We need a pharmacy floor lamp: a reading lamp that stands beside an armchair, with a small shaded head that goes up and down, swings round the pole and rolls to hide the bulb. It's for people with traditional studies and living rooms, who will handle the pole daily, so it should feel warm in the hand and look right from all sides. Plan on 3,000 a year. We're a lamp maker with a turning shop. Assembly is by hand at the bench, and a run this size only carries simple tooling.

It has to tuck in by a chair, so no more than 220 mm across at the floor and under 5 kg complete. The shade's opening should come down to 950 mm or lower, with at least 300 mm of height adjustment, and the middle of the bulb should be at least 200 mm out from the pole. Give it at least 270 degrees of swing, with ends that take 2 N m, and at least 90 degrees of roll each way with no more than 10 N at the shade's edge. Locked by hand, it must hold a 50 N push straight down over the pole. Unlocked, the head mustn't drop on anyone's fingers. It must stand on an 8 degree slope at any height, and people will carry it by the shade, so it has to survive that.

It's 120 V, double-insulated, to UL 153, including the 156 N pull on the cord. Use our stock electrics: the E12 lampholder (20 mm across, 42 long, 1/8 IP entry), the 4 W T6 bulb (19 x 80 mm, wants 8 mm of air round it), the flat jacketed cord (6.5 x 3.7 mm) with polarised plug, and the in-line foot switch.

**Design reasoning**

**A small foot under a tall, one-sided load**

The lamp is a mast with its head hung off one side, on a foot of 220 mm at most. Four cases will size it: tipping at full height, the unlocked stem wedging under an off-centre push, the whole lamp hanging from its shade, and the cord being pulled while three motions go on around it.

For height I compare a head that clamps round the outside of the pole with a thin stem that slides out of it. The outside clamp would run over the surface people hold, and I want that surface to be leather. So the stem slides inside: 12 mm brass, 350 mm of stroke, in a 24 mm aluminium tube with 1 mm of leather glued round it. The leather's butt seam faces the cord's side; whether that looks right from all sides is to be judged on a sample. The pole ends 799 mm above the floor. With the knuckle down on the collar the arm's axis is at 861 mm and the shade's opening at 836 mm.

The base is a grey iron casting under a drawn brass cover. A bare painted casting would need a lot of hand finishing to sit beside polished brass; the cover gives that surface in 0.8 mm sheet. The casting holds about 387 cm³, so 387 x 7.2 = 2.8 kg. A hollow M16 stud at the pole's foot pulls ring, cover and weight into one stack with a single nut and toothed washer.

**Keeping the stem from wedging**

The stem runs in two bearings: an acetal liner in the collar and an acetal bush on its foot. Pushed up or down at the shade's tip, 287 mm out, it wedges if the bearings are closer than 2 x 0.2 x 287 = 115 mm at a friction of 0.2. If the bush itself were the top stop, it would meet the liner and leave a span of 39 mm at most, the two bearings' own lengths. So a 130 mm aluminium stop tube stands between them and keeps their faces 131 mm apart at full height.

An M5 thumbscrew locks the stem through a loose acetal pad that spares the lacquer. At 0.3 N m it presses with 0.3 / (0.2 x 0.005) = 300 N. Two acetal faces at a friction of 0.15 then hold 300 x 0.15 x 2 = 90 N. An O-ring above the liner is squeezed by 0.25 mm and drags on the stem when the screw is loose.

**Three motions and one cord**

The cord runs up through pole, stem, knuckle and arm, so each rotation needs a decision.

Swing turns the stem inside the pole. Left free, it would wind up the cord. A stop at the collar would have to follow the stem through its stroke, so I extrude a 2.5 mm rib along the tube's inside instead. The guide bush straddles the rib and cannot turn. Under it a brass stop sleeve, screwed to the stem, carries a 4 mm lug that meets the rib from either side at any height. Rib and lug together take up 41 degrees, which leaves 319.

Roll could happen at the knuckle, with the arm turning in it, but then the mains cord would twist in a moving joint. I put it at the far end: hub, arm and lampholder stand still, and only the shade turns, on a brass bush round the arm's end. A wave washer presses that bush between two nylon washers with 10 N. At a friction of 0.3 and a mean radius of about 6.6 mm on two faces, that gives 0.04 N m. The shade's centre of mass lies within about 1 mm of the arm, so this is ample to keep it where it is put. With 30 N the washer alone would take 5 N at the skirt's edge, and at full height the lamp would tip first.

For height the cord slides through the base, round an acetal bell mouth of 5 mm radius. It is anchored on the stem's foot by a bought strain relief bushing, from which I ask 156 N. Stem, knuckle, hub and arm are bored at least 7 mm for the 6.5 mm cord. The jacket runs unbroken from the switch to 6 mm past the arm's end, inside the insulating holder, so no single insulation touches the lamp's metal body.

**Head**

The knuckle is one brass post, 24 mm across with flats 12 mm apart. Below the flats its foot stays round for 14 mm, to take the stem's M12x1 thread and seat the stem's end. The arm hub passes through it and is clamped by an end cap. The arm is 14 mm brass. The shade is a 42 mm trough, half round with straight skirts; its 20 mm inside radius leaves 10.5 mm of air round the bulb, and its skirts reach 15.5 mm below the glass.

**Making and assembling it**

At 3,000 a year most brass pieces are turned from free-cutting C360. Stem and arm are sawn from hollow stock and threaded at the ends, so walls must remain under the threads. The cover is laser-cut and drawn from C260, with inside radii of two thicknesses. The weight is sand-cast with 3 degrees of draft. The shade is a rolled sheet brazed to 3 mm ends in a jig, which gives the joints a good lap. The guide bush is the one moulding, in a plain two-part mould. The tube's extrusion die, the cover's draw tools and the weight's pattern come on top; whether 3,000 a year carry them has still to be quoted. Electrics, nuts, washers, O-ring and set screws are bought.

The pole comes first: insert, leather, ring, cover, weight, nut, cord guide and rim bushing. Then the upper half is built on the bench: collar, stop tube, shim, bush and sleeve on the stem from below, where no M12 thread can cut the O-ring, then knuckle, hub, arm and shade. The cord is fed through, wired below the shade, drawn back and gripped. The stem goes into the pole with the bush still in the fingers as it finds the rib. Collar, pad and thumbscrew follow, then felt, switch and bulb.

**Check against the brief**

- Floor size: met, 216 mm, or 218 over the cord bushing.
- Mass: met, about 4.7 kg. Iron is 2.8, cover 0.3, pole and collar 0.5, stem 0.4, head 0.5, cord and switch 0.2.
- Height: met, opening at 836 mm at the lowest, 350 mm of travel.
- Reach: met, middle of the glass 232 mm from the pole's axis, 219 from its surface.
- Swing: met for angle, 319 degrees. At 2 N m the lug's flat side presses the rib's round nose with 2 / 0.0087 = 230 N along an 8 mm line. That makes about 580 MPa at the contact, and 6063-T6 starts to dent at about 360, so the lug must grow to about 21 mm. One direction also tries to unscrew knuckle and sleeve from the stem, the pole from its insert, and the base nut. Thread-locker has to hold the first three and the toothed washer the last: to be tested.
- Roll: met, all round. The shade's overhang presses its bush on the arm with 2.4 x (69 + 57) / 12 = 25 N, which adds 25 x 0.3 x 0.005 = 0.04 N m to the washer's 0.04. Together they take 0.08 / 0.025 = about 3 N at the skirt's edge, to be tested. There is no stop, so the shade can be left facing up. The buyer must be asked about that; if it isn't wanted, shade and arm need a stop.
- Locking: met by calculation when freshly tightened, 90 N against 50 plus the 9 N that stem and head weigh. Acetal creeps, so the hold after weeks under load must be measured too. The knob is smooth and 13.5 mm across, so 0.3 N m takes a pinch of about 55 N at a friction of 0.4; what a weaker hand can hold is to be tested. If either falls short, the knob must be larger.
- Dropping: to be tested. About 9 N of stem and head hang on the O-ring's drag, which has still to be worked out. If it is less, the 14.5 mm groove must be made shallower.
- Slope: met. At full height the centre of mass is about 278 mm up and 15 mm off centre, on felt of 105 mm radius: atan(90 / 278) = 18 degrees.
- Carrying by the shade: to be tested. The weak sections are the threaded necks of stem and hub, against a yield of about 310 MPa. With 1/8 IP at its upper end the stem would have a section modulus of 44 mm³ and see 46 x 287 / 44 = 300 MPa from the shade's tip. So it carries M12x1 there: with 100 mm³ it sees 46 x 287 / 100 = 132 MPa. That leaves no shoulder, so the stem's end seats on the floor of the knuckle's hole. The hub's neck, with 91 mm³, sees 46 x 274 / 91 = 139 MPa. The shade's 3 mm back, softened by brazing, takes 46 x 0.146 = 6.7 N m; its stress must be worked out before release.
- Bulb air: met, 10.5 mm.
- UL 153: to be tested. Of the 156 N pull, 156 x e^(-0.31 x 1.57) = 96 N passes the bend in the base at a friction of 0.31. A slipperier jacket would let more through, so the grip is ordered with a rating for the full 156 N. Such a pull also beats the 90 N lock, so the head can slide down until the knuckle meets the collar. That takes a held base, as in the test: on the floor the lamp itself slides away at about 46 x 0.6 = 28 N. Grip and cord travel with the stem, so the terminals stay unloaded, but whether the test allows this travel must be asked.

Two more weak spots come with a small foot. About 46 x 90 / 182 = 23 N down on the shade's tip tips the lamp. At full height about 46 x 105 / 1211 = 4 N sideways on the shade starts to tip it. With a 190 mm foot and 4.4 kg these would be 16 and 3 N, so the foot takes 216 of the 220 mm allowed. A plain casting that wide would bring the lamp to 5.3 kg. Five pockets underneath take out 5 x 16.3 x 7.2 = 590 g, and the lamp must be weighed. The roll's 3 N comes close to the 4 that start to tip the lamp, so the user still pinches both skirts or steadies the pole. Lowering the stem also means helping the cord out of the base by hand. Both points stay open with the buyer: a steadier lamp takes a wider or heavier foot than the brief allows, and a cord that needs no help takes room to store it in the pole.

design.py (build123d, millimetres) builds the pieces and their assembly, and ends with product, the parts list, where each made piece names the folder of its shop programs. Its other words: bodies: what moves as one, the first standing still; joins: how the copies of a body hold; joints: a tree, each at 0 in the pose drawn; after: joints that move first; holds_by: the pair that keeps a setting, or hand, or load; stops: copies that meet at the end of a range; cables: drawn only; order: each copy with the way it comes from, and how far; show: about six seconds of the product at work; comes_out: pulls right out; in_place: wound, tied or threaded where it sits; yearly: how many are made in a year; spec: the ratings, loads, sizes and flows of such a product.

FILE: design.py
"""Pharmacy floor lamp: leather-wrapped pole, stem that slides and swings, shade that rolls on its arm."""
import math

from build123d import *


# Lamp thread 1/8 IP (straight, 1/8-27 NPSM: pipe size 10.3, major diameter 10.1, core 9.2), and the way of the cord
IP_D, IP_PITCH, IP_DRILL, IP_CLEAR = 10.1, 0.94, 9.2, 10.5
STUB_L, RUN_OUT = 13, 2  # threaded ends of stem and hub, and the length that a thread runs out in
TAP_L, DRILL_L = STUB_L + 1.5, STUB_L + 4.5  # the holes that take them
FINE = 1  # pitch of the metric threads from M10 up
RELIEF_DROP, RELIEF_W = 1.5, 2  # their reliefs, on the diameter and along
CORD_W, CORD_T, CORE_D = 6.5, 3.7, 2.8  # NISPT-2 18/2: two insulated cores in a flat jacket
CORD_BORE = 7
JACKET_PAST = 6  # the jacket runs on so far past the last metal, into the lampholder's cap
BACK = 33  # cord and leather seam lie this many degrees from +y
EDGE = 0.4  # broken edges

# Base
FELT_D, FELT_T = 210, 1.5
BASE_D, LEDGE_H = 216, 11.5
STEP_D, BASE_H = 196, 16
COVER_T = 0.8
COVER_R = 2 * COVER_T  # least inside radius of a drawn corner
CORD_HOLE_W, CORD_HOLE_H, CORD_HOLE_Z = 9.2, 6, 5.2  # slot for the cord bushing
WEIGHT_D, WEIGHT_STEP_D, WEIGHT_LEDGE_H = 211, 190, 9.5
WEIGHT_H = BASE_H - COVER_T
CAST_DRAFT, CAST_R = 3, 2
NUT_RECESS_D, CHANNEL_W, CHANNEL_H, NOTCH_W, NOTCH_Y = 42, 12, 8.5, 18, 91
SCOOP_D, SCOOP_R = 50, 60  # pockets underneath that keep the lamp below 5 kg, and how far out they lie
SPOT_D, WEB = 33, 4  # spot face for the base nut and its socket
RING_D, RING_H = 35, 4
RING_SEAT_D, RING_SEAT_H = 26.5, 1.5  # takes the leather's end
STUD_D, STUD_L, STUD_BORE, STUD_HOLE = 16, 12, 12, 16.5  # the pole's hollow M16x1 stud, and its hole in ring, cover and weight
GUIDE_L, GUIDE_BORE, GUIDE_R, GUIDE_FLANGE_D, GUIDE_FLANGE_T = 12, 7.5, 5, 20, 2  # bell mouth that the cord slides round
PRESS = 0.08  # interference of the acetal bushes

# Pole
POLE_TOP = 799
TUBE_D, TUBE_WALL, LEATHER_T, SEAM_GAP = 24, 1.5, 1, 0.1
TUBE_BORE = TUBE_D - 2 * TUBE_WALL
KEY_W, KEY_ROOT = 2.5, 0.5  # round-nosed rib, extruded along the tube's inside
KEY_R = (TUBE_BORE - KEY_W) / 2
SPIGOT_D, SPIGOT_L, TUBE_TAP_L, TUBE_DRILL_L, DRILL_POINT = 22, 12, 14, 16, 118  # M22x1 at both ends, where the key is drilled away
INSERT_FLANGE, FUNNEL_D = 2, 18
COLLAR_D, COLLAR_H, COLLAR_EDGE = 29, 20, 0.8
COLLAR_BORE = 12.6  # clears the stem
LINER_D, LINER_BORE, LINER_L = 16, 12.2, 15  # the stem's upper bearing
BRAKE_T, GROOVE_D, GROOVE_W = 1.5, 14.5, 2  # O-ring above the liner, whose drag brakes a loosened stem
GROOVE_Z = LINER_L - SPIGOT_L

# Thumbscrew, M5
SCREW_D, SCREW_PITCH, SHANK_L = 5, 0.8, 10.5
NECK_D, NECK_L = 8, 3
KNOB_D, KNOB_T, KNOB_R = 13.5, 5, 2
PAD_D, PAD_L = 4, 3  # lies in the tapped hole between screw and stem

# Stem
STEM_D, STEM_SHOWING = 12, 66
STROKE = 350
LEAD_IN = 0.2  # takes the stem's lower shoulder through the O-ring
TOP_L, PILOT_L, PILOT_D = 16, 3, 10.5  # the upper end, M12x1, and its plain tip that seats in the knuckle
STOP_TUBE_D, STOP_TUBE_WALL, STOP_TUBE_L = 14, 0.9, 130  # keeps the stem's two bearings apart at full height
BUSH_D, BUSH_L, BUSH_BORE, BUSH_HUB_D, BUSH_PLAY = 20.6, 24, 12.3, 15.2, 0.4  # still in the fingers when it meets the key
RIBS, RIB_T, RIB_R, MOULD_DRAFT, NOSE_L, NOSE_TAPER = 12, 1.8, 0.8, 0.5, 4, 5  # the key runs between any two ribs, whose noses lead it in
SLEEVE_D, SLEEVE_HEAD, SPINDLE_D, SPINDLE_L = 14.2, 12, 12, BUSH_L + BUSH_PLAY  # the bush sits on the spindle, above the head
POCKET_D, POCKET_FLOOR, POCKET_TOP = 12.3, 2.3, 9.5  # room in the head for the cord grip's barbs
LUG_D, LUG_W, LUG_L, LUG_R = 19.4, 4, 8, 2  # meets the key at each end of the swing
SLEEVE_L = SPINDLE_L + SLEEVE_HEAD

# Knuckle, hub and cap
KNUCKLE_D, KNUCKLE_T, KNUCKLE_FOOT, KNUCKLE_AXIS, WAIST_D = 24, 12, 14, 42, 22
FOOT_TOP, WAIST_Z = 4, 12
FLARE_R = (KNUCKLE_D - KNUCKLE_T) / 2
WAIST_TOP = KNUCKLE_AXIS - math.sqrt(KNUCKLE_D**2 - WAIST_D**2) / 2
SET_D, SET_PITCH, SET_L, SET_Z = 3, 0.5, 4, 6  # M3 set screws at the back, on stem and hub
HUB_D, HUB_PLAY = 15, 0.05  # the hub's seat in the knuckle
CHAMBER_D, LIP_R = 11, 1.8  # room behind the cap in which the cord turns, and the round lip that it turns over
WINDOW_DEPTH, WINDOW_R = 4, 1  # the cord's way into the hub
FLANGE_D, FLANGE_T, BOSS_D, BOSS_T = 21, 3.5, 19, 3
TAIL_D, TAIL_L, ARM_THREAD = 14, 7.5, 12  # M14x1 for the cap, M12x1 for the arm
SKIRT_D, SKIRT_L, CAP_D, CAP_L, BUTTON_D, BUTTON_L, CAP_R = 20.5, 3, 17, 11, 10, 14, 1.2
CAP_RECESS_D, CAP_RECESS_H, CAP_TAP_L, CAP_DRILL_L = 14.5, 1.5, 8, 9.5
FLANGE_X = KNUCKLE_T / 2
TAIL_X = -KNUCKLE_T / 2 + 0.5
ARM_X = FLANGE_X + FLANGE_T + BOSS_T

# Arm, and the shade that turns on its end
ARM_D, SHADE_X = 14, 141
SHADE_L, SHADE_W, SHADE_SKIRT = 146, 42, 25
HOOD_T, END_T, BRAZE_GAP = 1, 3, 0.05
END_R = SHADE_W / 2 - HOOD_T - BRAZE_GAP
SWIVEL_D, SWIVEL_L, SWIVEL_HOLE, SWIVEL_BORE = 20, 12, 17, 10.2  # bush in the shade's back
WASHER_BORE, WASHER_D, WASHER_T = 10.3, 16, 0.5
WAVE_BORE, WAVE_H, WAVE_T = 10.2, 0.8, 0.15

# Bought lamp parts
NUT_AF, NUT_T, BASE_NUT_AF, LOCK_WASHER_D, LOCK_WASHER_T = 14.3, 3, 22, 26, 0.8
E12_D, E12_PITCH, E12_L = 11.9, 2.54, 16  # candelabra cap, IEC 60061
HOLDER_D, HOLDER_L, HOLDER_ENTRY, HOLDER_SEAM, HOLDER_FLOOR, TERMINAL_Z, TERMINAL_X = 20, 42, 8, 22, 25, 20, 5
BULB_D, BULB_L = 19, 80  # T6
GRIP_HOLE, GRIP_FLATS, GRIP_CORD_W, GRIP_CORD_T = 11.1, 10, 6.2, 3.8  # the cord grip, a strain relief bushing: its hole with two flats, and its slot
GRIP_HEAD, GRIP_HEAD_FLATS, GRIP_H, GRIP_NECK, GRIP_TAIL, GRIP_BARB = 14.1, 12.4, 6, 2.5, 9, 0.5
BUSHING_WALL, BUSHING_LIP, BUSHING_HEAD_T, BUSHING_NECK, BUSHING_TAIL = 0.8, 1.4, 2, 1.1, 5
SWITCH_D, SWITCH_H, SWITCH_SEAM, SWITCH_ENTRY = 60, 22, 7, 9
TREAD_D, TREAD_H, TREAD_TRAVEL = 22, 7, 3  # the foot switch's button
PLUG_W, PLUG_T, PLUG_L, PLUG_TAIL = 23, 14, 20, 35  # NEMA 1-15P
SWITCH_Y, PLUG_Y = 190, 325  # on the floor behind the pole
BEND_R = 8  # middle line of the cord where it turns, in base and knuckle

# Heights above the floor, and places along the arm
RING_Z = FELT_T + BASE_H
POLE_Z = RING_Z + RING_H - RING_SEAT_H
TUBE_L = POLE_TOP - POLE_Z - INSERT_FLANGE
NUT_Z = FELT_T + WEIGHT_H - WEB - LOCK_WASHER_T
CORD_Z = FELT_T + CORD_T / 2
CLAMP_Z = POLE_TOP + COLLAR_H / 2
KNUCKLE_Z = POLE_TOP + COLLAR_H + STEM_SHOWING
ARM_Z = KNUCKLE_Z + KNUCKLE_AXIS
RISE = STROKE - STEM_SHOWING
STOP_TUBE_Z = POLE_TOP - SPIGOT_L - RISE - STOP_TUBE_L
STEM_Z = STOP_TUBE_Z - STUB_L
SLEEVE_Z = STOP_TUBE_Z - WASHER_T - SLEEVE_L
STEM_L = KNUCKLE_Z + TOP_L - STEM_Z
SWING = 180 - math.degrees(math.asin((KEY_W + LUG_W) / 2 / KEY_R))
WAVE_X = SHADE_X + SWIVEL_L + 2 * WASHER_T
HOLDER_X = WAVE_X + WAVE_H + NUT_T
SHOULDER_L = SHADE_X - WASHER_T - ARM_X
ARM_L = HOLDER_X + HOLDER_ENTRY - ARM_X
HOLDER_THREAD_L = HOLDER_X + HOLDER_ENTRY - SHADE_X - SWIVEL_L

ON = (Align.CENTER, Align.CENTER, Align.MIN)


def boss(d, z0, z1, mode=Mode.ADD):
    """A cylinder on the z axis."""
    with Locations((0, 0, min(z0, z1))):
        Cylinder(d / 2, abs(z1 - z0), align=ON, mode=mode)


def bore(d, z0, z1):
    boss(d, z0, z1, Mode.SUBTRACT)


def rims(part, d, *heights):
    """The round edges of diameter d at these heights."""
    circles = part.edges().filter_by(GeomType.CIRCLE)
    return [e for e in circles if abs(2 * e.radius - d) < 0.01 and any(abs(e.arc_center.Z - z) < 0.01 for z in heights)]


def stub_hole(z, way, clear=IP_CLEAR):
    """A counterbored 1/8 IP hole from the face at z, up (1) or down (-1)."""
    for d, depth in ((IP_DRILL, DRILL_L), (IP_D, TAP_L), (clear, RUN_OUT)):
        bore(d, z, z + way * depth)


def washer(inside, outside, thickness):
    with BuildPart() as ring:
        boss(outside, 0, thickness)
        bore(inside, 0, thickness)
    return ring.part


def cover_form(inset):
    """The solid under the cover's outer face, or under a face so much further in."""
    rim, step, ledge, top = BASE_D / 2 - inset, STEP_D / 2 - inset, LEDGE_H - inset, BASE_H - inset
    with BuildPart() as form:
        with BuildSketch(Plane.XZ) as half:
            Polygon((0, 0), (rim, 0), (rim, ledge), (step, ledge), (step, top), (0, top), align=None)
            corners = half.vertices().filter_by(lambda v: v.X > 0 and v.Y > 0).sort_by_distance((0, 0, 0))
            fillet(corners[1:], COVER_R + COVER_T - inset)
            fillet(half.vertices().sort_by_distance((step, ledge, 0))[0], COVER_R + inset)
        revolve(axis=Axis.Z)
    return form.part


def make_base_cover():
    with BuildPart() as cover:
        add(cover_form(0))
        add(cover_form(COVER_T), mode=Mode.SUBTRACT)
        bore(STUD_HOLE, 0, BASE_H)
        with BuildSketch(Plane.XZ.offset(-BASE_D / 2)):
            with Locations((0, CORD_HOLE_Z)):
                SlotOverall(CORD_HOLE_W, CORD_HOLE_H)
        extrude(amount=3 * COVER_T, mode=Mode.SUBTRACT)
    return cover.part


def weight_casting(stock):
    """The weight as cast, parted at its ledge, with this much stock on its top."""
    slope = math.tan(math.radians(CAST_DRAFT))
    rim, step, ledge, top = WEIGHT_D / 2, WEIGHT_STEP_D / 2, WEIGHT_LEDGE_H, WEIGHT_H + stock
    with BuildPart() as casting:
        with BuildSketch(Plane.XZ) as half:
            Polygon((0, 0), (rim - ledge * slope, 0), (rim, ledge), (step, ledge), (step - (top - ledge) * slope, top), (0, top), align=None)
            fillet(half.vertices().sort_by_distance((step, ledge, 0))[0], CAST_R)
        revolve(axis=Axis.Z)
        with BuildPart(mode=Mode.SUBTRACT) as hollow:  # nut recess and cord channel
            with BuildSketch() as plan:
                Circle(NUT_RECESS_D / 2)
                Rectangle(CHANNEL_W, WEIGHT_D, align=(Align.CENTER, Align.MIN))
                fillet(plan.vertices().filter_by(lambda v: 1 < v.Y < NUT_RECESS_D), 2 * CAST_R)
            extrude(amount=CHANNEL_H, taper=CAST_DRAFT)
            fillet(hollow.faces().sort_by(Axis.Z)[-1].edges(), CAST_R)
        with BuildSketch(Plane.XY.offset(ledge)):  # room for the bushing's tail
            with Locations((0, NOTCH_Y)):
                RectangleRounded(NOTCH_W, 2 * NOTCH_W, 2 * CAST_R, align=(Align.CENTER, Align.MIN))
        extrude(amount=top, both=True, taper=-CAST_DRAFT, mode=Mode.SUBTRACT)
        scoop_top = SCOOP_D / 2 - CHANNEL_H * slope
        with Locations(*[Rot(0, 0, a) * Pos(SCOOP_R, 0, 0) for a in (30, 150, 210, 270, 330)]):  # none at 90, where the cord runs
            Cone(SCOOP_D / 2, scoop_top, CHANNEL_H, align=ON, mode=Mode.SUBTRACT)
        fillet(rims(casting, 2 * scoop_top, CHANNEL_H), CAST_R)
    return casting.part


def make_weight():
    with BuildPart() as weight:
        add(weight_casting(0))
        bore(SPOT_D, 0, WEIGHT_H - WEB)
        bore(STUD_HOLE, 0, WEIGHT_H)
    return weight.part


def make_felt_pad():
    with BuildPart() as pad:
        boss(FELT_D, 0, FELT_T)
    return pad.part


def make_finish_ring():
    with BuildPart() as ring:
        boss(RING_D, 0, RING_H)
        chamfer(rims(ring, RING_D, RING_H), EDGE)
        bore(RING_SEAT_D, RING_H - RING_SEAT_H, RING_H)
        bore(STUD_HOLE, 0, RING_H)
    return ring.part


def make_pole_insert():
    top = INSERT_FLANGE + SPIGOT_L
    with BuildPart() as insert:
        boss(STUD_D, -STUD_L, 0)
        boss(TUBE_D, 0, INSERT_FLANGE)
        boss(SPIGOT_D - RELIEF_DROP, INSERT_FLANGE, INSERT_FLANGE + RELIEF_W)
        boss(SPIGOT_D, INSERT_FLANGE + RELIEF_W, top)
        chamfer(rims(insert, SPIGOT_D, top) + rims(insert, STUD_D, -STUD_L), 0.7 * FINE)
        bore(STUD_BORE, -STUD_L, top)
        chamfer(rims(insert, STUD_BORE, top), (FUNNEL_D - STUD_BORE) / 2)
        chamfer(rims(insert, STUD_BORE, -STUD_L), EDGE)
    return insert.part


def make_cord_guide():
    with BuildPart() as guide:
        boss(GUIDE_FLANGE_D, 0, GUIDE_FLANGE_T)
        boss(STUD_BORE + PRESS, GUIDE_FLANGE_T, GUIDE_L)
        chamfer(rims(guide, STUD_BORE + PRESS, GUIDE_L), EDGE)
        with BuildSketch(Plane.XZ):
            Rectangle(GUIDE_FLANGE_D, GUIDE_L, align=(Align.MIN, Align.MIN))
            with Locations((GUIDE_BORE / 2, 0)):
                RectangleRounded(2 * GUIDE_FLANGE_D, 2 * GUIDE_L, GUIDE_R, align=(Align.MIN, Align.MIN), mode=Mode.SUBTRACT)
        revolve(axis=Axis.Z, mode=Mode.SUBTRACT)
        chamfer(rims(guide, GUIDE_BORE, GUIDE_L), 2 * EDGE)
    return guide.part


def pole_section():
    with BuildSketch() as section:
        Circle(TUBE_D / 2)
        Circle(TUBE_BORE / 2, mode=Mode.SUBTRACT)
        with Locations((-KEY_R, 0)):
            Circle(KEY_W / 2)
            Rectangle(TUBE_WALL, KEY_W, align=(Align.MAX, Align.CENTER))
        fillet(section.vertices().filter_by(lambda v: -TUBE_BORE / 2 < v.X < -KEY_R - KEY_ROOT), KEY_ROOT)
    return section.sketch


def make_pole_tube():
    point = TUBE_BORE / 2 / math.tan(math.radians(DRILL_POINT / 2))
    with BuildPart() as tube:
        extrude(pole_section(), amount=TUBE_L)
        with Locations(Location(), Location((0, 0, TUBE_L), (180, 0, 0))):
            bore(SPIGOT_D, 0, TUBE_TAP_L)
            bore(TUBE_BORE, 0, TUBE_DRILL_L)
            with Locations((0, 0, TUBE_DRILL_L)):
                Cone(TUBE_BORE / 2, 0, point, align=ON, mode=Mode.SUBTRACT)
    return tube.part


def make_leather_wrap():
    with BuildPart() as wrap:
        boss(TUBE_D + 2 * LEATHER_T, 0, POLE_TOP - POLE_Z)
        bore(TUBE_D, 0, POLE_TOP - POLE_Z)
        Box(SEAM_GAP, TUBE_D, POLE_TOP, align=(Align.CENTER, Align.MIN, Align.MIN), mode=Mode.SUBTRACT)  # butt seam
    return wrap.part


def make_collar():
    with BuildPart() as collar:
        boss(COLLAR_D, 0, COLLAR_H)
        boss(SPIGOT_D - RELIEF_DROP, -RELIEF_W, 0)
        boss(SPIGOT_D, -SPIGOT_L, -RELIEF_W)
        fillet(rims(collar, COLLAR_D, COLLAR_H), COLLAR_EDGE)
        chamfer(rims(collar, COLLAR_D, 0), EDGE)
        chamfer(rims(collar, SPIGOT_D, -SPIGOT_L), 0.7 * FINE)
        bore(COLLAR_BORE, -SPIGOT_L, COLLAR_H)
        bore(GROOVE_D, GROOVE_Z, GROOVE_Z + GROOVE_W)
        bore(LINER_D, -SPIGOT_L, GROOVE_Z)
        chamfer(rims(collar, COLLAR_BORE, COLLAR_H) + rims(collar, LINER_D, -SPIGOT_L), EDGE)
        with Locations(Location((0, 0, COLLAR_H / 2), (0, 90, 0))):
            bore(SCREW_D, 0, COLLAR_D)
    return collar.part


def make_collar_liner():
    with BuildPart() as liner:
        boss(LINER_D + PRESS, 0, LINER_L)
        chamfer(rims(liner, LINER_D + PRESS, LINER_L), EDGE)
        bore(LINER_BORE, 0, LINER_L)
    return liner.part


def make_thumbscrew():
    head = SHANK_L + NECK_L
    with BuildPart() as screw:
        boss(SCREW_D, 0, SHANK_L)
        boss(NECK_D, SHANK_L, head)
        boss(KNOB_D, head, head + KNOB_T)
        fillet(rims(screw, KNOB_D, head, head + KNOB_T), KNOB_R)
        chamfer(rims(screw, NECK_D, SHANK_L), EDGE)
        chamfer(rims(screw, SCREW_D, 0), 0.7 * SCREW_PITCH)
    return screw.part


def make_clamp_pad():
    with BuildPart() as pad:
        boss(PAD_D, 0, PAD_L)
    return pad.part


def make_stem():
    with BuildPart() as stem:
        boss(IP_D, 0, STUB_L)
        boss(STEM_D, STUB_L, STEM_L - PILOT_L)
        boss(PILOT_D, STEM_L - PILOT_L, STEM_L)
        chamfer(rims(stem, IP_D, 0), 0.7 * IP_PITCH)
        chamfer(rims(stem, STEM_D, STUB_L), LEAD_IN)
        chamfer(rims(stem, STEM_D, STEM_L - PILOT_L), 0.6 * FINE)
        bore(CORD_BORE, 0, STEM_L)
        chamfer(rims(stem, CORD_BORE, 0, STEM_L), EDGE)
    return stem.part


def make_stop_tube():
    with BuildPart() as tube:
        boss(STOP_TUBE_D, 0, STOP_TUBE_L)
        bore(STOP_TUBE_D - 2 * STOP_TUBE_WALL, 0, STOP_TUBE_L)
    return tube.part


def make_guide_bush():
    slope = math.tan(math.radians(MOULD_DRAFT))
    with BuildPart() as bush:
        with BuildSketch() as star:
            Circle(BUSH_HUB_D / 2)
            with PolarLocations(BUSH_D / 4, RIBS):
                Rectangle(BUSH_D / 2, RIB_T)
            fillet(star.vertices().sort_by_distance((0, 0, 0))[:2 * RIBS], RIB_R)
            Circle(BUSH_D / 2, mode=Mode.INTERSECT)
        extrude(amount=BUSH_L - NOSE_L, taper=MOULD_DRAFT)
        extrude(bush.faces().sort_by(Axis.Z)[-1], amount=NOSE_L, taper=NOSE_TAPER)
        Cone(BUSH_BORE / 2 + BUSH_L * slope, BUSH_BORE / 2, BUSH_L, align=ON, mode=Mode.SUBTRACT)
    return bush.part


def make_stop_sleeve():
    with BuildPart() as sleeve:
        boss(SLEEVE_D, 0, SLEEVE_HEAD)
        boss(SPINDLE_D, SLEEVE_HEAD, SLEEVE_L)
        with BuildSketch() as lug:
            Rectangle(LUG_D, LUG_W, align=(Align.MIN, Align.CENTER))
            Circle(LUG_D / 2, mode=Mode.INTERSECT)
            Circle(SLEEVE_D / 2)
            fillet(lug.vertices().filter_by(lambda v: abs(v.Y) > 1).group_by(Axis.X)[0], LUG_R)
        extrude(amount=LUG_L)
        bore(IP_DRILL, 0, SLEEVE_L)
        bore(POCKET_D, POCKET_FLOOR, POCKET_TOP)
        with BuildSketch() as hole:  # the cord grip snaps in here; the flats keep it from turning
            Circle(GRIP_HOLE / 2)
            Rectangle(GRIP_FLATS, GRIP_HOLE + 1, mode=Mode.INTERSECT)
            fillet(hole.vertices(), LUG_R)
        extrude(amount=POCKET_FLOOR, mode=Mode.SUBTRACT)
        stub_hole(SLEEVE_L, -1, WASHER_BORE)
    return sleeve.part

def make_knuckle():
    r, waist = KNUCKLE_D / 2, WAIST_D / 2
    with BuildPart() as knuckle:
        with BuildSketch(Plane.XZ):  # foot, waist and ball top
            with BuildLine():
                Polyline((0, KNUCKLE_AXIS + r), (0, 0), (r - EDGE, 0), (r, EDGE), (r, FOOT_TOP))
                TangentArc((waist, WAIST_Z), (r, FOOT_TOP), tangent=(0, -1))
                Line((waist, WAIST_Z), (waist, WAIST_TOP))
                ThreePointArc((waist, WAIST_TOP), (r, KNUCKLE_AXIS), (0, KNUCKLE_AXIS + r))
            make_face()
        revolve(axis=Axis.Z)
        with BuildSketch(Plane.XZ):  # two flats that flare out into the foot
            with Locations((KNUCKLE_T / 2, KNUCKLE_FOOT)):
                RectangleRounded(KNUCKLE_D, 2 * KNUCKLE_AXIS, FLARE_R, align=(Align.MIN, Align.MIN))
            mirror(about=Plane.YZ)
        extrude(amount=KNUCKLE_D, both=True, mode=Mode.SUBTRACT)
        for d, depth in ((STEM_D - FINE, TOP_L), (STEM_D, TOP_L - PILOT_L), (COLLAR_BORE, RUN_OUT)):  # its floor seats the stem
            bore(d, 0, depth)
        bore(CORD_BORE, 0, KNUCKLE_AXIS)
        with Locations(Location((0, 0, KNUCKLE_AXIS), (0, 90, 0))):
            bore(HUB_D, -r, r)
        with Locations(*[Location((0, 0, z), (-90, 0, 0)) for z in (SET_Z, KNUCKLE_AXIS)]):
            bore(SET_D, 0, KNUCKLE_D)
    return knuckle.part

def make_arm_hub():
    """z runs along the arm from the knuckle's middle, y is up."""
    tail_end, stub_end = TAIL_X - TAIL_L, ARM_X + STUB_L
    with BuildPart() as hub:
        boss(TAIL_D, tail_end, TAIL_X)
        boss(HUB_D - HUB_PLAY, TAIL_X, FLANGE_X)
        boss(FLANGE_D, FLANGE_X, FLANGE_X + FLANGE_T)
        boss(BOSS_D, FLANGE_X + FLANGE_T, ARM_X)
        boss(ARM_THREAD - RELIEF_DROP, ARM_X, ARM_X + RELIEF_W)
        boss(ARM_THREAD, ARM_X + RELIEF_W, stub_end)
        chamfer(rims(hub, FLANGE_D, FLANGE_X + FLANGE_T) + rims(hub, BOSS_D, ARM_X), EDGE)
        chamfer(rims(hub, TAIL_D, tail_end) + rims(hub, ARM_THREAD, stub_end), 0.7 * FINE)
        bore(CORD_BORE, tail_end, stub_end)
        bore(CHAMBER_D, tail_end, CORD_BORE / 2)
        fillet(rims(hub, CORD_BORE, CORD_BORE / 2), LIP_R)
        chamfer(rims(hub, CORD_BORE, stub_end) + rims(hub, CHAMBER_D, tail_end), EDGE)
        with BuildSketch(Plane.YZ):  # cord window; its front wall runs on into the lip
            with Locations((WINDOW_DEPTH - HUB_D / 2, 0)):
                RectangleRounded(HUB_D, CORD_BORE, WINDOW_R, align=(Align.MAX, Align.CENTER))
        extrude(amount=HUB_D, both=True, mode=Mode.SUBTRACT)
    return hub.part


def make_end_cap():
    with BuildPart() as cap:
        boss(SKIRT_D, 0, SKIRT_L)
        boss(CAP_D, SKIRT_L, CAP_L)
        boss(BUTTON_D, CAP_L, BUTTON_L)
        fillet(rims(cap, CAP_D, CAP_L) + rims(cap, BUTTON_D, BUTTON_L), CAP_R)
        chamfer(rims(cap, SKIRT_D, SKIRT_L), EDGE)
        bore(CAP_RECESS_D, 0, CAP_RECESS_H)
        bore(TAIL_D, 0, CAP_TAP_L)
        bore(TAIL_D - FINE, 0, CAP_DRILL_L)
    return cap.part


def make_arm():
    with BuildPart() as arm:
        boss(ARM_D, 0, SHOULDER_L)
        boss(IP_D, SHOULDER_L, ARM_L)  # the shade's journal, threaded at its end for nut and lampholder
        chamfer(rims(arm, IP_D, ARM_L), 0.7 * IP_PITCH)
        bore(CORD_BORE, 0, ARM_L)
        chamfer(rims(arm, CORD_BORE, ARM_L), EDGE)
        bore(ARM_THREAD - FINE, 0, DRILL_L)
        bore(ARM_THREAD, 0, TAP_L)
    return arm.part


def arch(r):
    """The shade's section: a half round about the arm, on straight sides."""
    with BuildSketch() as section:
        with BuildLine():
            Polyline((-r, 0), (-r, -SHADE_SKIRT), (r, -SHADE_SKIRT), (r, 0))
            CenterArc((0, 0), r, 0, 180)
        make_face()
    return section.sketch


def make_shade_hood():
    with BuildPart() as hood:
        with BuildSketch():
            add(arch(SHADE_W / 2))
            add(arch(SHADE_W / 2 - HOOD_T), mode=Mode.SUBTRACT)
        extrude(amount=SHADE_L)
    return hood.part


def make_shade_front():
    with BuildPart() as end:
        extrude(arch(END_R), amount=END_T)
    return end.part


def make_shade_back():
    with BuildPart() as end:
        extrude(arch(END_R), amount=END_T)
        bore(SWIVEL_HOLE, 0, END_T)
    return end.part


def make_shade_bush():
    with BuildPart() as bush:
        boss(SWIVEL_HOLE - 2 * BRAZE_GAP, 0, END_T)
        boss(SWIVEL_D, END_T, SWIVEL_L)
        chamfer(rims(bush, SWIVEL_D, SWIVEL_L), EDGE)
        bore(SWIVEL_BORE, 0, SWIVEL_L)
    return bush.part


# Bought parts, by their outer sizes and without teeth, ribs or insides

def make_nut(d, across_flats):
    with BuildPart() as nut:
        with BuildSketch():
            RegularPolygon(across_flats / 2, 6, major_radius=False)
        extrude(amount=NUT_T)
        bore(d, 0, NUT_T)
    return nut.part


def make_set_screw():
    with BuildPart() as screw:
        boss(SET_D, -SET_L, 0)
        chamfer(rims(screw, SET_D, -SET_L), 0.35)
        with BuildSketch():
            RegularPolygon(SET_D / 4, 6, major_radius=False)
        extrude(amount=-1.5, mode=Mode.SUBTRACT)
    return screw.part


def make_brake_ring():
    with BuildPart() as ring:
        Torus((STEM_D + BRAKE_T) / 2, BRAKE_T / 2)
    return ring.part


def make_wave_washer():
    wave, turns = (WAVE_H - WAVE_T) / 2, [math.radians(a) for a in range(0, 360, 10)]
    edges = [Edge.make_spline([(r * math.cos(a), r * math.sin(a), wave + wave * math.cos(3 * a)) for a in turns], periodic=True)
             for r in (WAVE_BORE / 2, WASHER_D / 2)]
    with BuildPart() as spring:
        extrude(Face.make_surface_from_curves(*edges), amount=WAVE_T, dir=(0, 0, 1))
    return spring.part


def make_holder_contacts():
    with BuildPart() as contacts:
        boss(E12_D + 1, HOLDER_FLOOR, HOLDER_L - 3)  # E12 screw shell
        bore(E12_D, HOLDER_FLOOR + 0.5, HOLDER_L)
        bore(8, HOLDER_FLOOR, HOLDER_L)
        boss(5, HOLDER_FLOOR, HOLDER_FLOOR + 1)  # centre contact
        with Locations((0, 0, TERMINAL_Z), (TERMINAL_X, 0, TERMINAL_Z)):  # live and neutral terminals
            Box(2, 3, HOLDER_FLOOR - TERMINAL_Z, align=ON)
    return contacts.part


def make_holder_cap():
    with BuildPart() as cap:
        boss(HOLDER_D - 4, 0, HOLDER_ENTRY)
        boss(HOLDER_D, HOLDER_ENTRY - 2, HOLDER_SEAM)
        bore(IP_D, 0, HOLDER_ENTRY)
        bore(HOLDER_D - 3, HOLDER_ENTRY, HOLDER_SEAM)
        bore(HOLDER_D - 2.2, HOLDER_SEAM - 3, HOLDER_SEAM - 1.5)  # groove for the body's catch
    return cap.part


def make_holder_body():
    with BuildPart() as body:
        boss(HOLDER_D, HOLDER_SEAM, HOLDER_L)
        boss(HOLDER_D - 3.1, HOLDER_SEAM - 3, HOLDER_SEAM)
        with Locations((0, 0, HOLDER_SEAM - 3)):  # catch
            Cone(HOLDER_D / 2 - 1.55, HOLDER_D / 2 - 1.15, 1.5, align=ON)
        bore(HOLDER_D - 5, HOLDER_ENTRY, HOLDER_FLOOR - 2)
        bore(E12_D + 1, HOLDER_FLOOR, HOLDER_L)
        add(make_holder_contacts(), mode=Mode.SUBTRACT)
    return body.part


def make_bulb_cap():
    with BuildPart() as cap:
        Cone(2, E12_D / 2 - 1, 3, align=ON)
        boss(E12_D, 3, E12_L)
    return cap.part


def make_bulb_glass():
    with BuildPart() as glass:
        with Locations((0, 0, E12_L)):
            Cone(E12_D / 2, BULB_D / 2, 6, align=ON)
        boss(BULB_D, E12_L + 6, BULB_L)
        fillet(rims(glass, BULB_D, BULB_L), BULB_D / 2 - 1)
    return glass.part


def make_grip_body():
    """Drawn closed, as fitted: its two hinged halves kink the cord between them."""
    with BuildPart() as body:
        boss(GRIP_HOLE - 0.2, -GRIP_NECK, 0)
        with Locations((0, 0, -GRIP_TAIL)):
            Cone(GRIP_HOLE / 2 - 0.9, GRIP_HOLE / 2 + GRIP_BARB, GRIP_TAIL - GRIP_NECK, align=ON)
        Box(GRIP_HEAD, GRIP_FLATS - 0.2, 2 * GRIP_TAIL, mode=Mode.INTERSECT)
        with BuildSketch():
            Circle(GRIP_HEAD / 2)
            Rectangle(GRIP_HEAD + 1, GRIP_HEAD_FLATS, mode=Mode.INTERSECT)
        extrude(amount=GRIP_H)
        fillet(body.faces().sort_by(Axis.Z)[-1].edges(), 0.8)
        with BuildSketch():
            SlotOverall(GRIP_CORD_W, GRIP_CORD_T)
        extrude(amount=GRIP_TAIL, both=True, mode=Mode.SUBTRACT)
        Box(GRIP_HEAD, 0.3, GRIP_TAIL, align=(Align.CENTER, Align.CENTER, Align.MAX), mode=Mode.SUBTRACT)  # split between the halves
    return body.part


def make_cord_bushing():
    def oval(z, more):
        with BuildSketch(Plane.XY.offset(z)) as outline:
            SlotOverall(CORD_HOLE_W + 2 * more, CORD_HOLE_H + 2 * more)
        return outline.sketch

    with BuildPart() as bushing:
        extrude(oval(0, BUSHING_LIP), amount=BUSHING_HEAD_T)
        extrude(oval(0, -0.1), amount=-BUSHING_NECK)
        loft([oval(-BUSHING_TAIL, -0.2), oval(-BUSHING_NECK, 0.4)])  # barb that snaps behind the rim
        extrude(oval(0, -BUSHING_WALL), amount=BUSHING_TAIL, both=True, mode=Mode.SUBTRACT)
        fillet(bushing.faces().sort_by(Axis.Z)[-1].inner_wires()[0].edges(), BUSHING_LIP)
    return bushing.part


def switch_shell():
    with BuildPart() as shell:
        boss(SWITCH_D, 0, SWITCH_H)
        fillet(rims(shell, SWITCH_D, SWITCH_H), SWITCH_H / 2)
        with BuildSketch(*[Plane.XZ.offset(y) for y in (-SWITCH_D / 2, SWITCH_D / 2)]):  # cord entries
            with Locations((0, SWITCH_SEAM)):
                SlotOverall(CORD_W, CORD_T)
        extrude(amount=SWITCH_ENTRY, both=True, mode=Mode.SUBTRACT)
    return shell.part


def make_switch_base():
    with BuildPart() as base:
        add(switch_shell())
        bore(2 * SWITCH_D, SWITCH_SEAM, SWITCH_H)
        with Locations((-SWITCH_D / 3, 0, 0), (SWITCH_D / 3, 0, 0)):  # sunk screws
            bore(5.6, 0, 2)
            Box(4, 0.8, 6, mode=Mode.SUBTRACT)
    return base.part


def make_switch_cover():
    with BuildPart() as cover:
        add(switch_shell())
        bore(2 * SWITCH_D, 0, SWITCH_SEAM)
        bore(TREAD_D + 0.4, SWITCH_H - TREAD_H - TREAD_TRAVEL, SWITCH_H)
    return cover.part


def make_switch_button():
    with BuildPart() as button:
        boss(TREAD_D, SWITCH_H - TREAD_H, SWITCH_H + TREAD_H)
        fillet(rims(button, TREAD_D, SWITCH_H + TREAD_H), 2)
    return button.part


def make_plug_body():
    with BuildPart() as body:
        for z, w, t in ((0, PLUG_W, PLUG_T), (5, PLUG_W, PLUG_T), (PLUG_L, CORD_W + 7, CORD_T + 5), (PLUG_TAIL, CORD_W + 2, CORD_T + 2)):
            with BuildSketch(Plane.XY.offset(z)):
                RectangleRounded(w, t, 0.3 * t)
        loft(ruled=True)
    return body.part


def make_plug_blades():
    with BuildPart() as blades:  # NEMA 1-15P: the wide blade is neutral
        for x, width in ((-6.35, 6.35), (6.35, 7.94)):
            with Locations((x, 0, -16.7)):
                Box(1.52, width, 16.7, align=ON)
    return blades.part


def on_arm(x):
    """A place on the arm's axis: z along the arm, y up."""
    return Pos(x, 0, ARM_Z) * Location(Plane.YZ)


def behind(y, z, x=0):
    """A place on the line along which the cord leaves the base."""
    return Rot(0, 0, BACK) * Pos(x, y, z)


if __name__ == "__main__":
    set_screw, friction_washer = make_set_screw(), washer(WASHER_BORE, WASHER_D, WASHER_T)
    sideways, inverted, from_back, switch = Rot(0, 90, 0), Rot(180, 0, 0), Rot(-90, 0, 0), behind(SWITCH_Y, 0)
    assembly = Compound(children=[
        behind(0, FELT_T) * make_base_cover(),  # Base cover-1
        behind(0, FELT_T) * make_weight(),  # Weight-1
        Pos(0, 0, 0) * make_felt_pad(),  # Felt pad-1
        Pos(0, 0, RING_Z) * make_finish_ring(),  # Finish ring-1
        Pos(0, 0, NUT_Z) * washer(STUD_HOLE, LOCK_WASHER_D, LOCK_WASHER_T),  # Lock washer-1
        Pos(0, 0, NUT_Z - NUT_T) * make_nut(STUD_D, BASE_NUT_AF),  # Base nut-1
        Pos(0, 0, POLE_Z) * make_pole_insert(),  # Pole insert-1
        Pos(0, 0, POLE_Z - STUD_L - GUIDE_FLANGE_T) * make_cord_guide(),  # Cord guide-1
        Pos(0, 0, POLE_Z + INSERT_FLANGE) * make_pole_tube(),  # Pole tube-1
        behind(0, POLE_Z) * make_leather_wrap(),  # Leather wrap-1
        Pos(0, 0, POLE_TOP) * make_collar(),  # Collar-1
        Pos(0, 0, POLE_TOP - SPIGOT_L) * make_collar_liner(),  # Collar liner-1
        Pos(0, 0, POLE_TOP + GROOVE_Z + GROOVE_W / 2) * make_brake_ring(),  # Brake ring-1
        Pos(STEM_D / 2 + PAD_L, 0, CLAMP_Z) * sideways * make_thumbscrew(),  # Thumbscrew-1
        Pos(STEM_D / 2, 0, CLAMP_Z) * sideways * make_clamp_pad(),  # Clamp pad-1
        Pos(0, 0, STEM_Z) * make_stem(),  # Stem-1
        Pos(0, 0, STOP_TUBE_Z) * make_stop_tube(),  # Stop tube-1
        Pos(0, 0, SLEEVE_Z) * make_stop_sleeve(),  # Stop sleeve-1
        Pos(0, 0, SLEEVE_Z + SLEEVE_HEAD + BUSH_L) * Rot(0, 0, 180 / RIBS) * inverted * make_guide_bush(),  # Guide bush-1
        Pos(0, 0, SLEEVE_Z + SLEEVE_L) * washer(WASHER_BORE, STOP_TUBE_D, WASHER_T),  # Bush shim-1
        Pos(0, 0, SLEEVE_Z) * Rot(0, 0, 90) * inverted * make_grip_body(),  # Cord grip body-1
        Pos(0, 0, KNUCKLE_Z) * make_knuckle(),  # Knuckle-1
        Pos(0, STEM_D / 2 + SET_L, KNUCKLE_Z + SET_Z) * from_back * set_screw,  # Set screw-1
        Pos(0, (HUB_D - HUB_PLAY) / 2 + SET_L, ARM_Z) * from_back * set_screw,  # Set screw-2
        on_arm(0) * make_arm_hub(),  # Arm hub-1
        on_arm(-KNUCKLE_T / 2) * Rot(0, 180, 0) * make_end_cap(),  # End cap-1
        on_arm(ARM_X) * make_arm(),  # Arm-1
        on_arm(SHADE_X) * make_shade_hood(),  # Shade hood-1
        on_arm(SHADE_X) * make_shade_back(),  # Shade back-1
        on_arm(SHADE_X) * make_shade_bush(),  # Shade bush-1
        on_arm(SHADE_X + SHADE_L - END_T) * make_shade_front(),  # Shade front-1
        on_arm(SHADE_X - WASHER_T) * friction_washer,  # Friction washer-1
        on_arm(SHADE_X + SWIVEL_L) * friction_washer,  # Friction washer-2
        on_arm(WAVE_X - WASHER_T) * washer(WASHER_BORE, WASHER_D, WASHER_T),  # Shim-1
        on_arm(WAVE_X) * make_wave_washer(),  # Wave washer-1
        on_arm(HOLDER_X - NUT_T) * make_nut(IP_D, NUT_AF),  # Lamp nut-1
        on_arm(HOLDER_X) * make_holder_cap(),  # Lampholder cap-1
        on_arm(HOLDER_X) * make_holder_body(),  # Lampholder body-1
        on_arm(HOLDER_X) * make_holder_contacts(),  # Lampholder contacts-1
        on_arm(HOLDER_X + HOLDER_FLOOR + 1) * make_bulb_cap(),  # Bulb cap-1
        on_arm(HOLDER_X + HOLDER_FLOOR + 1) * make_bulb_glass(),  # Bulb glass-1
        behind(BASE_D / 2, FELT_T + CORD_HOLE_Z) * from_back * make_cord_bushing(),  # Cord bushing-1
        switch * make_switch_base(),  # Switch base-1
        switch * make_switch_cover(),  # Switch cover-1
        switch * make_switch_button(),  # Switch button-1
        behind(PLUG_Y, PLUG_T / 2) * Rot(90, 0, 0) * make_plug_body(),  # Plug body-1
        behind(PLUG_Y, PLUG_T / 2) * Rot(90, 0, 0) * make_plug_blades(),  # Plug blades-1
    ])


X, Y, Z = [1, 0, 0], [0, 1, 0], [0, 0, 1]
NX, NZ = [-1, 0, 0], [0, 0, -1]
OUT = list(behind(1, 0).position)
IN = list(behind(-1, 0).position)


def made(folder, material, finish, *threads, **more):
    return {"folder": folder, "material": material, "finish": finish, **({"threads": threads} if threads else {}), **more}


def bought(name, material, finish, *threads, **more):
    return {"bought": name, "material": material, "finish": finish, **({"threads": threads} if threads else {}), **more}


def thread(male, z0, z1, d=IP_D, pitch=IP_PITCH):
    return {"male": male, "d": d, "pitch": pitch, "from": [0, 0, z0], "to": [0, 0, z1]}


def cross_thread(male, x0, x1, z, d, pitch):
    return {"male": male, "d": d, "pitch": pitch, "from": [x0, 0, z], "to": [x1, 0, z]}


def put(copy, way, travel):
    return {"put": [copy], "from": way, "travel": travel}


def cord(side, colour, terminal):
    """The live (-1) or neutral (1) half of the flat cord: plug to switch, switch to lampholder, and its core from there to the terminal."""
    off = side * (CORD_W - CORD_T) / 2

    def low(y, z, way=IN):
        return ["frame", list(behind(y, z, off).position), way]

    def high(x, z, way):
        return ["stem", [x, off, z], way]

    jacket_end = high(HOLDER_X + HOLDER_ENTRY + JACKET_PAST, ARM_Z, X)
    supply = [low(PLUG_Y - PLUG_TAIL, PLUG_T / 2), low(SWITCH_Y + SWITCH_D / 2 + 5, SWITCH_SEAM), low(SWITCH_Y + SWITCH_D / 2 - SWITCH_ENTRY, SWITCH_SEAM)]
    riser = [low(SWITCH_Y - SWITCH_D / 2 + SWITCH_ENTRY, SWITCH_SEAM), low(SWITCH_Y - SWITCH_D / 2 - 5, SWITCH_SEAM),
             low(BASE_D / 2 + 6, FELT_T + CORD_HOLE_Z), low(NOTCH_Y, FELT_T + CORD_HOLE_Z), low(NUT_RECESS_D / 2, CORD_Z),
             low(BEND_R, CORD_Z), low(0, CORD_Z + BEND_R, Z), low(0, POLE_Z + INSERT_FLANGE + SPIGOT_L, Z),
             high(0, SLEEVE_Z - GRIP_H - 5, Z), high(0, ARM_Z - BEND_R, Z), high(BEND_R, ARM_Z, X), jacket_end]
    return [*[{"d": CORD_T, "finish": BROWN, "through": run} for run in (supply, riser)],
            {"d": CORE_D, "finish": f"{colour} plastic", "through": [jacket_end, ["stem", [HOLDER_X + TERMINAL_Z, terminal, ARM_Z], X]]}]


BRASS, BROWN = "#c49a4a brass", "#4a3520 plastic"
BAR, SHEET, STEEL, ALUMINIUM, ACETAL = "brass C360", "brass C260", "mild steel S235", "aluminium 6063-T6", "acetal (POM)"
HOLDER = "lampholder E12, keyless, all-insulated (class II), snap-on cap with 1/8 IP entry, 125 V, 75 W"
BULB = "lamp bulb T6 E12, LED 4 W, 400 lm, 120 V"
SWITCH = "in-line foot switch, push on, push off, 3 A 125 V, 60 round, with clamps for flat cord"
PLUG = "NEMA mains plug 1-15P, polarised, 3.6 m jacketed cord NISPT-2 18/2, 10 A"
GRIP = "strain relief bushing, hole 11.1 x 10, flat cord 6.2 x 3.8, rated for a 156 N pull"
INTO_SHADE = [[18, 0, 0], [0, 0, -50]]

product = {
    "name": "Pharmacy floor lamp with leather-wrapped pole",
    "yearly": 3000,

    "pieces": {
        "Base cover": made("base_cover", SHEET, BRASS),
        "Weight": made("weight", "cast iron", "black paint"),
        "Felt pad": made("felt_pad", "felt", "dark brown felt"),
        "Finish ring": made("finish_ring", BAR, BRASS),
        "Pole insert": made("pole_insert", STEEL, "zinc steel", thread(True, -STUD_L, -RUN_OUT, STUD_D, FINE),
                            thread(True, INSERT_FLANGE + SPIGOT_L, INSERT_FLANGE + RELIEF_W, SPIGOT_D, FINE)),
        "Cord guide": made("cord_guide", ACETAL, "white plastic"),
        "Pole tube": made("pole_tube", ALUMINIUM, "aluminium", thread(False, 0, TUBE_TAP_L, SPIGOT_D, FINE), thread(False, TUBE_L, TUBE_L - TUBE_TAP_L, SPIGOT_D, FINE)),
        "Leather wrap": made("leather_wrap", "leather", "#ad6a28 leather"),
        "Collar": made("collar", BAR, BRASS, thread(True, -SPIGOT_L, -RELIEF_W, SPIGOT_D, FINE),
                       cross_thread(False, COLLAR_D / 2, COLLAR_BORE / 2, COLLAR_H / 2, SCREW_D, SCREW_PITCH)),
        "Collar liner": made("collar_liner", ACETAL, "white plastic"),
        "Thumbscrew": made("thumbscrew", BAR, BRASS, thread(True, 0, SHANK_L - RUN_OUT, SCREW_D, SCREW_PITCH)),
        "Clamp pad": made("clamp_pad", ACETAL, "white plastic"),
        "Stem": made("stem", BAR, BRASS, thread(True, 0, STUB_L - RUN_OUT), thread(True, STEM_L - PILOT_L, STEM_L - TOP_L + RUN_OUT, STEM_D, FINE)),

        "Stop tube": made("stop_tube", ALUMINIUM, "aluminium"),
        "Guide bush": made("guide_bush", ACETAL, "white plastic"),
        "Stop sleeve": made("stop_sleeve", BAR, "brass", thread(False, SLEEVE_L - RUN_OUT, SLEEVE_L - TAP_L)),
        "Knuckle": made("knuckle", BAR, BRASS, thread(False, RUN_OUT, TOP_L - PILOT_L, STEM_D, FINE)),
        "Arm hub": made("arm_hub", BAR, BRASS, thread(True, ARM_X + STUB_L, ARM_X + RELIEF_W, ARM_THREAD, FINE), thread(True, TAIL_X - TAIL_L, TAIL_X - CAP_RECESS_H, TAIL_D, FINE)),
        "End cap": made("end_cap", BAR, BRASS, thread(False, CAP_RECESS_H, CAP_TAP_L, TAIL_D, FINE)),
        "Arm": made("arm", BAR, BRASS, thread(False, 0, TAP_L, ARM_THREAD, FINE), thread(True, ARM_L, ARM_L - HOLDER_THREAD_L)),
        "Shade hood": made("shade_hood", SHEET, BRASS, inside="#f1ead8 paint"),
        "Shade back": made("shade_back", SHEET, BRASS),
        "Shade bush": made("shade_bush", BAR, BRASS),
        "Shade front": made("shade_front", SHEET, BRASS),
        "Base nut": bought("thin hexagon nut M16x1, 22 x 3, zinc plated steel", "zinc steel", "zinc steel", thread(False, 0, NUT_T, STUD_D, FINE)),
        "Lock washer": bought("toothed lock washer for M16, 16.5 x 26 x 0.8", "spring steel", "zinc steel"),
        "Lamp nut": bought("hexagon lamp nut 1/8 IP, 14.3 x 3, zinc plated steel", "zinc steel", "zinc steel", thread(False, 0, NUT_T)),
        "Brake ring": {"bought": f"ORING {STEM_D}x{BRAKE_T}"},
        "Bush shim": bought("steel washer for 1/8 IP, 10.3 x 14 x 0.5", "steel", "bright steel"),
        "Cord grip body": bought(GRIP, "PA6", "black plastic", grams=1.4),
        "Set screw": {"bought": f"ISO4026 M{SET_D}x{SET_L}"},
        "Friction washer": bought("nylon shim washer 10.3 x 16 x 0.5", "PA6", "black plastic"),
        "Shim": bought("steel washer for 1/8 IP, 10.3 x 16 x 0.5", "steel", "bright steel"),
        "Wave washer": bought("wave spring washer 10 x 16 x 0.15, for 10 mm shaft, 10 N", "spring steel", "bright steel", flexible=True),  # 1.14 high when free
        "Lampholder cap": bought(HOLDER, "PBT-GF30 V0", "black plastic", thread(False, 0, HOLDER_ENTRY), grams=3),
        "Lampholder body": bought(HOLDER, "PBT-GF30 V0", "black plastic", grams=7),
        "Lampholder contacts": bought(HOLDER, "brass", "brass", thread(False, HOLDER_L - 3, HOLDER_FLOOR + 4, E12_D, E12_PITCH)),
        "Bulb cap": bought(BULB, "brass", "nickel", thread(True, 3, E12_L, E12_D, E12_PITCH), grams=3),
        "Bulb glass": bought(BULB, "glass", "opal white", grams=11),
        "Cord bushing": bought("smooth snap bushing for flat cord, slot 9.2 x 6, sheet 0.8", "PA6", "black plastic"),
        "Switch base": bought(SWITCH, "PC", BROWN, grams=20),
        "Switch cover": bought(SWITCH, "PC", BROWN, grams=16),
        "Switch button": bought(SWITCH, "PC", BROWN, grams=3),
        "Plug body": bought(PLUG, "PVC", BROWN, grams=8),
        "Plug blades": bought(PLUG, "brass", "brass"),
    },
    "bodies": {
        "frame": ["Base cover-1"],
        "thumbscrew": ["Thumbscrew-1"],
        "guide": ["Guide bush-1"],
        "stem": ["Stem-1", "Stop tube-1", "Stop sleeve-1", "Bush shim-1", "Cord grip body-1", "Knuckle-1", "Set screw-1", "Set screw-2",
                 "Arm hub-1", "End cap-1", "Arm-1", "Friction washer-1", "Friction washer-2", "Shim-1", "Wave washer-1", "Lamp nut-1",
                 "Lampholder cap-1", "Lampholder body-1", "Lampholder contacts-1", "Bulb cap-1", "Bulb glass-1"],
        "shade": ["Shade bush-1", "Shade hood-1", "Shade back-1", "Shade front-1"],  # turns all round the lampholder, which stands still with its cord
        "button": ["Switch button-1"],
    },
    "joins": [
        ["Leather wrap-1", "Pole tube-1", "glue"],
        ["Leather wrap-1", "Pole insert-1", "glue"],
        ["Felt pad-1", "Weight-1", "glue"],
        ["Stop tube-1", "Stem-1", "glue"],  # retaining compound; the stop sleeve takes its load
        ["Shade back-1", "Shade hood-1", "solder"],  # this and the next two are silver-brazed by torch
        ["Shade front-1", "Shade hood-1", "solder"],
        ["Shade bush-1", "Shade back-1", "solder"],
        ["Collar liner-1", "Collar-1", "press"],
        ["Cord guide-1", "Pole insert-1", "press"],
        ["Cord bushing-1", "Base cover-1", "snap"],
        ["Cord grip body-1", "Stop sleeve-1", "snap"],
        ["Lampholder body-1", "Lampholder cap-1", "snap"],
        *[[male, female, "glue"] for male, female in (  # screwed together with thread-locker that hand tools can undo
            ("Pole insert-1", "Pole tube-1"), ("Collar-1", "Pole tube-1"), ("Stem-1", "Stop sleeve-1"), ("Stem-1", "Knuckle-1"),
            ("Arm hub-1", "Arm-1"), ("Arm-1", "Lamp nut-1"))],
    ],
    "joints": [
        {"name": "clamp", "type": "screw", "on": "frame", "moves": "thumbscrew", "at": [0, 0, CLAMP_Z], "axis": X, "pitch": SCREW_PITCH, "range": [0, 3600], "comes_out": True},
        {"name": "lift", "type": "slide", "on": "frame", "moves": "guide", "at": [0, 0, SLEEVE_Z], "axis": Z, "range": [-STEM_SHOWING, RISE],
         "after": {"clamp": 180}, "holds_by": ["Clamp pad-1", "Stem-1"]},
        {"name": "swing", "type": "hinge", "on": "guide", "moves": "stem", "at": [0, 0, SLEEVE_Z], "axis": Z, "range": [-SWING, SWING],
         "after": {"clamp": 180}, "holds_by": ["Clamp pad-1", "Stem-1"]},
        {"name": "roll", "type": "hinge", "on": "stem", "moves": "shade", "at": [SHADE_X, 0, ARM_Z], "axis": X, "holds_by": ["Friction washer-2", "Shade bush-1"]},
        {"name": "switch", "type": "slide", "on": "frame", "moves": "button", "at": list(behind(SWITCH_Y, SWITCH_H).position), "axis": NZ, "range": [0, TREAD_TRAVEL]},
    ],
    "stops": [
        {"joint": "clamp", "at": 0, "between": ["Thumbscrew-1", "Clamp pad-1"]},
        {"joint": "lift", "at": -STEM_SHOWING, "between": ["Knuckle-1", "Collar-1"]},
        {"joint": "lift", "at": RISE, "between": ["Stop tube-1", "Collar liner-1"]},
        *[{"joint": "swing", "at": end, "between": ["Stop sleeve-1", "Pole tube-1"]} for end in (-SWING, SWING)],
    ],
    # Double insulation, no earth: the jacket is unbroken from the switch into the insulating lampholder. The switch breaks the live core, which goes to the centre contact.
    # The cord is anchored on the stem and slides through the base: rising, the stem draws it in; lowering, the user helps it out.
    "cables": cord(-1, "black", 0) + cord(1, "white", TERMINAL_X),  # 1.5 m up to the switch and 0.9 m on to the base: both drawn short
    "order": [
        {"put": ["Pole tube-1"]}, put("Pole insert-1", NZ, 20),
        {"put": ["Leather wrap-1"], "in_place": "wound"},  # one sheet, rolled on once to a butt seam
        put("Finish ring-1", NZ, 25), put("Base cover-1", NZ, 25), put("Weight-1", NZ, 25), put("Lock washer-1", NZ, 15), put("Base nut-1", NZ, 15),
        put("Cord guide-1", NZ, 15), put("Cord bushing-1", OUT, 15),
        {"group": "collar", "steps": [{"put": ["Collar-1"]}, put("Brake ring-1", NZ, 20), put("Collar liner-1", NZ, 20)]},
        {"group": "shade", "steps": [{"put": ["Shade back-1"]}, put("Shade bush-1", X, 10), put("Shade hood-1", X, 15), put("Shade front-1", X, 10)]},
        {"group": "foot", "steps": [{"put": ["Stop sleeve-1"]}, put("Guide bush-1", Z, 30)]},
        {"group": "top", "steps": [
            {"put": ["Stem-1"]}, put("@collar", NZ, POLE_TOP + COLLAR_H - STEM_Z + 15), put("Stop tube-1", NZ, STOP_TUBE_L + 15), put("Bush shim-1", NZ, 15), put("@foot", NZ, 15),
            put("Knuckle-1", Z, 20), put("Set screw-1", Y, 10),
            put("Arm hub-1", X, 30), put("Set screw-2", Y, 10), put("Arm-1", X, 15), put("Friction washer-1", X, 30), {"put": ["@shade"], "path": [[30, 0, 0], [0, 0, 50]]},
            *[{"put": [copy], "path": INTO_SHADE} for copy in ("Friction washer-2", "Shim-1", "Wave washer-1", "Lamp nut-1", "Lampholder cap-1")],  # the nut sets the friction, the cap jams it
            # The cord goes through base, pole and stem, out at the hub's open back, and from there straight down the arm.
            # The lampholder's body is wired below the shade and snapped into its cap without turning; then the cord grip is closed round the cord and pushed home.
            {"put": ["Lampholder body-1", "Lampholder contacts-1"], "path": INTO_SHADE}, put("Cord grip body-1", NZ, 12), put("End cap-1", NX, 12)]},
        put("@top", Z, POLE_TOP - SLEEVE_Z + GRIP_H + 5),  # the collar is screwed home round the stem
        put("Clamp pad-1", X, 15), put("Thumbscrew-1", X, 15), put("Felt pad-1", NZ, 10),
        {"put": ["Switch base-1", "Switch cover-1", "Switch button-1"], "from": Z, "travel": 30},
        {"put": ["Plug body-1", "Plug blades-1"], "from": Z, "travel": 30},
        {"put": ["Bulb cap-1", "Bulb glass-1"], "path": INTO_SHADE},
    ],
    "show": [
        {"move": {"switch": TREAD_TRAVEL}, "seconds": 0.2},
        {"light": True, "seconds": 0.4},
        {"move": {"switch": 0}, "seconds": 0.2},
        {"move": {"clamp": 360}, "seconds": 0.6},
        {"move": {"lift": 220}, "seconds": 1.4},
        {"move": {"swing": -70}, "seconds": 1.2},
        {"move": {"clamp": 0}, "seconds": 0.6},
        {"move": {"roll": -60}, "seconds": 0.8},
        {"move": {"roll": 35}, "seconds": 0.9},
    ],
    "spec": {"volts": 120, "watts": 4, "size": [None, None, 940], "mates": [["Arm-1", "1/8 IP"]],
             "loads": [{"on": "Knuckle-1", "newtons": 50, "way": NZ}, {"on": "Shade hood-1", "newtons": 46, "way": Z},  # leant on; carried by its shade
                       {"joint": "swing", "newton_metres": 2}, {"joint": "roll", "newton_metres": 2}]},
}
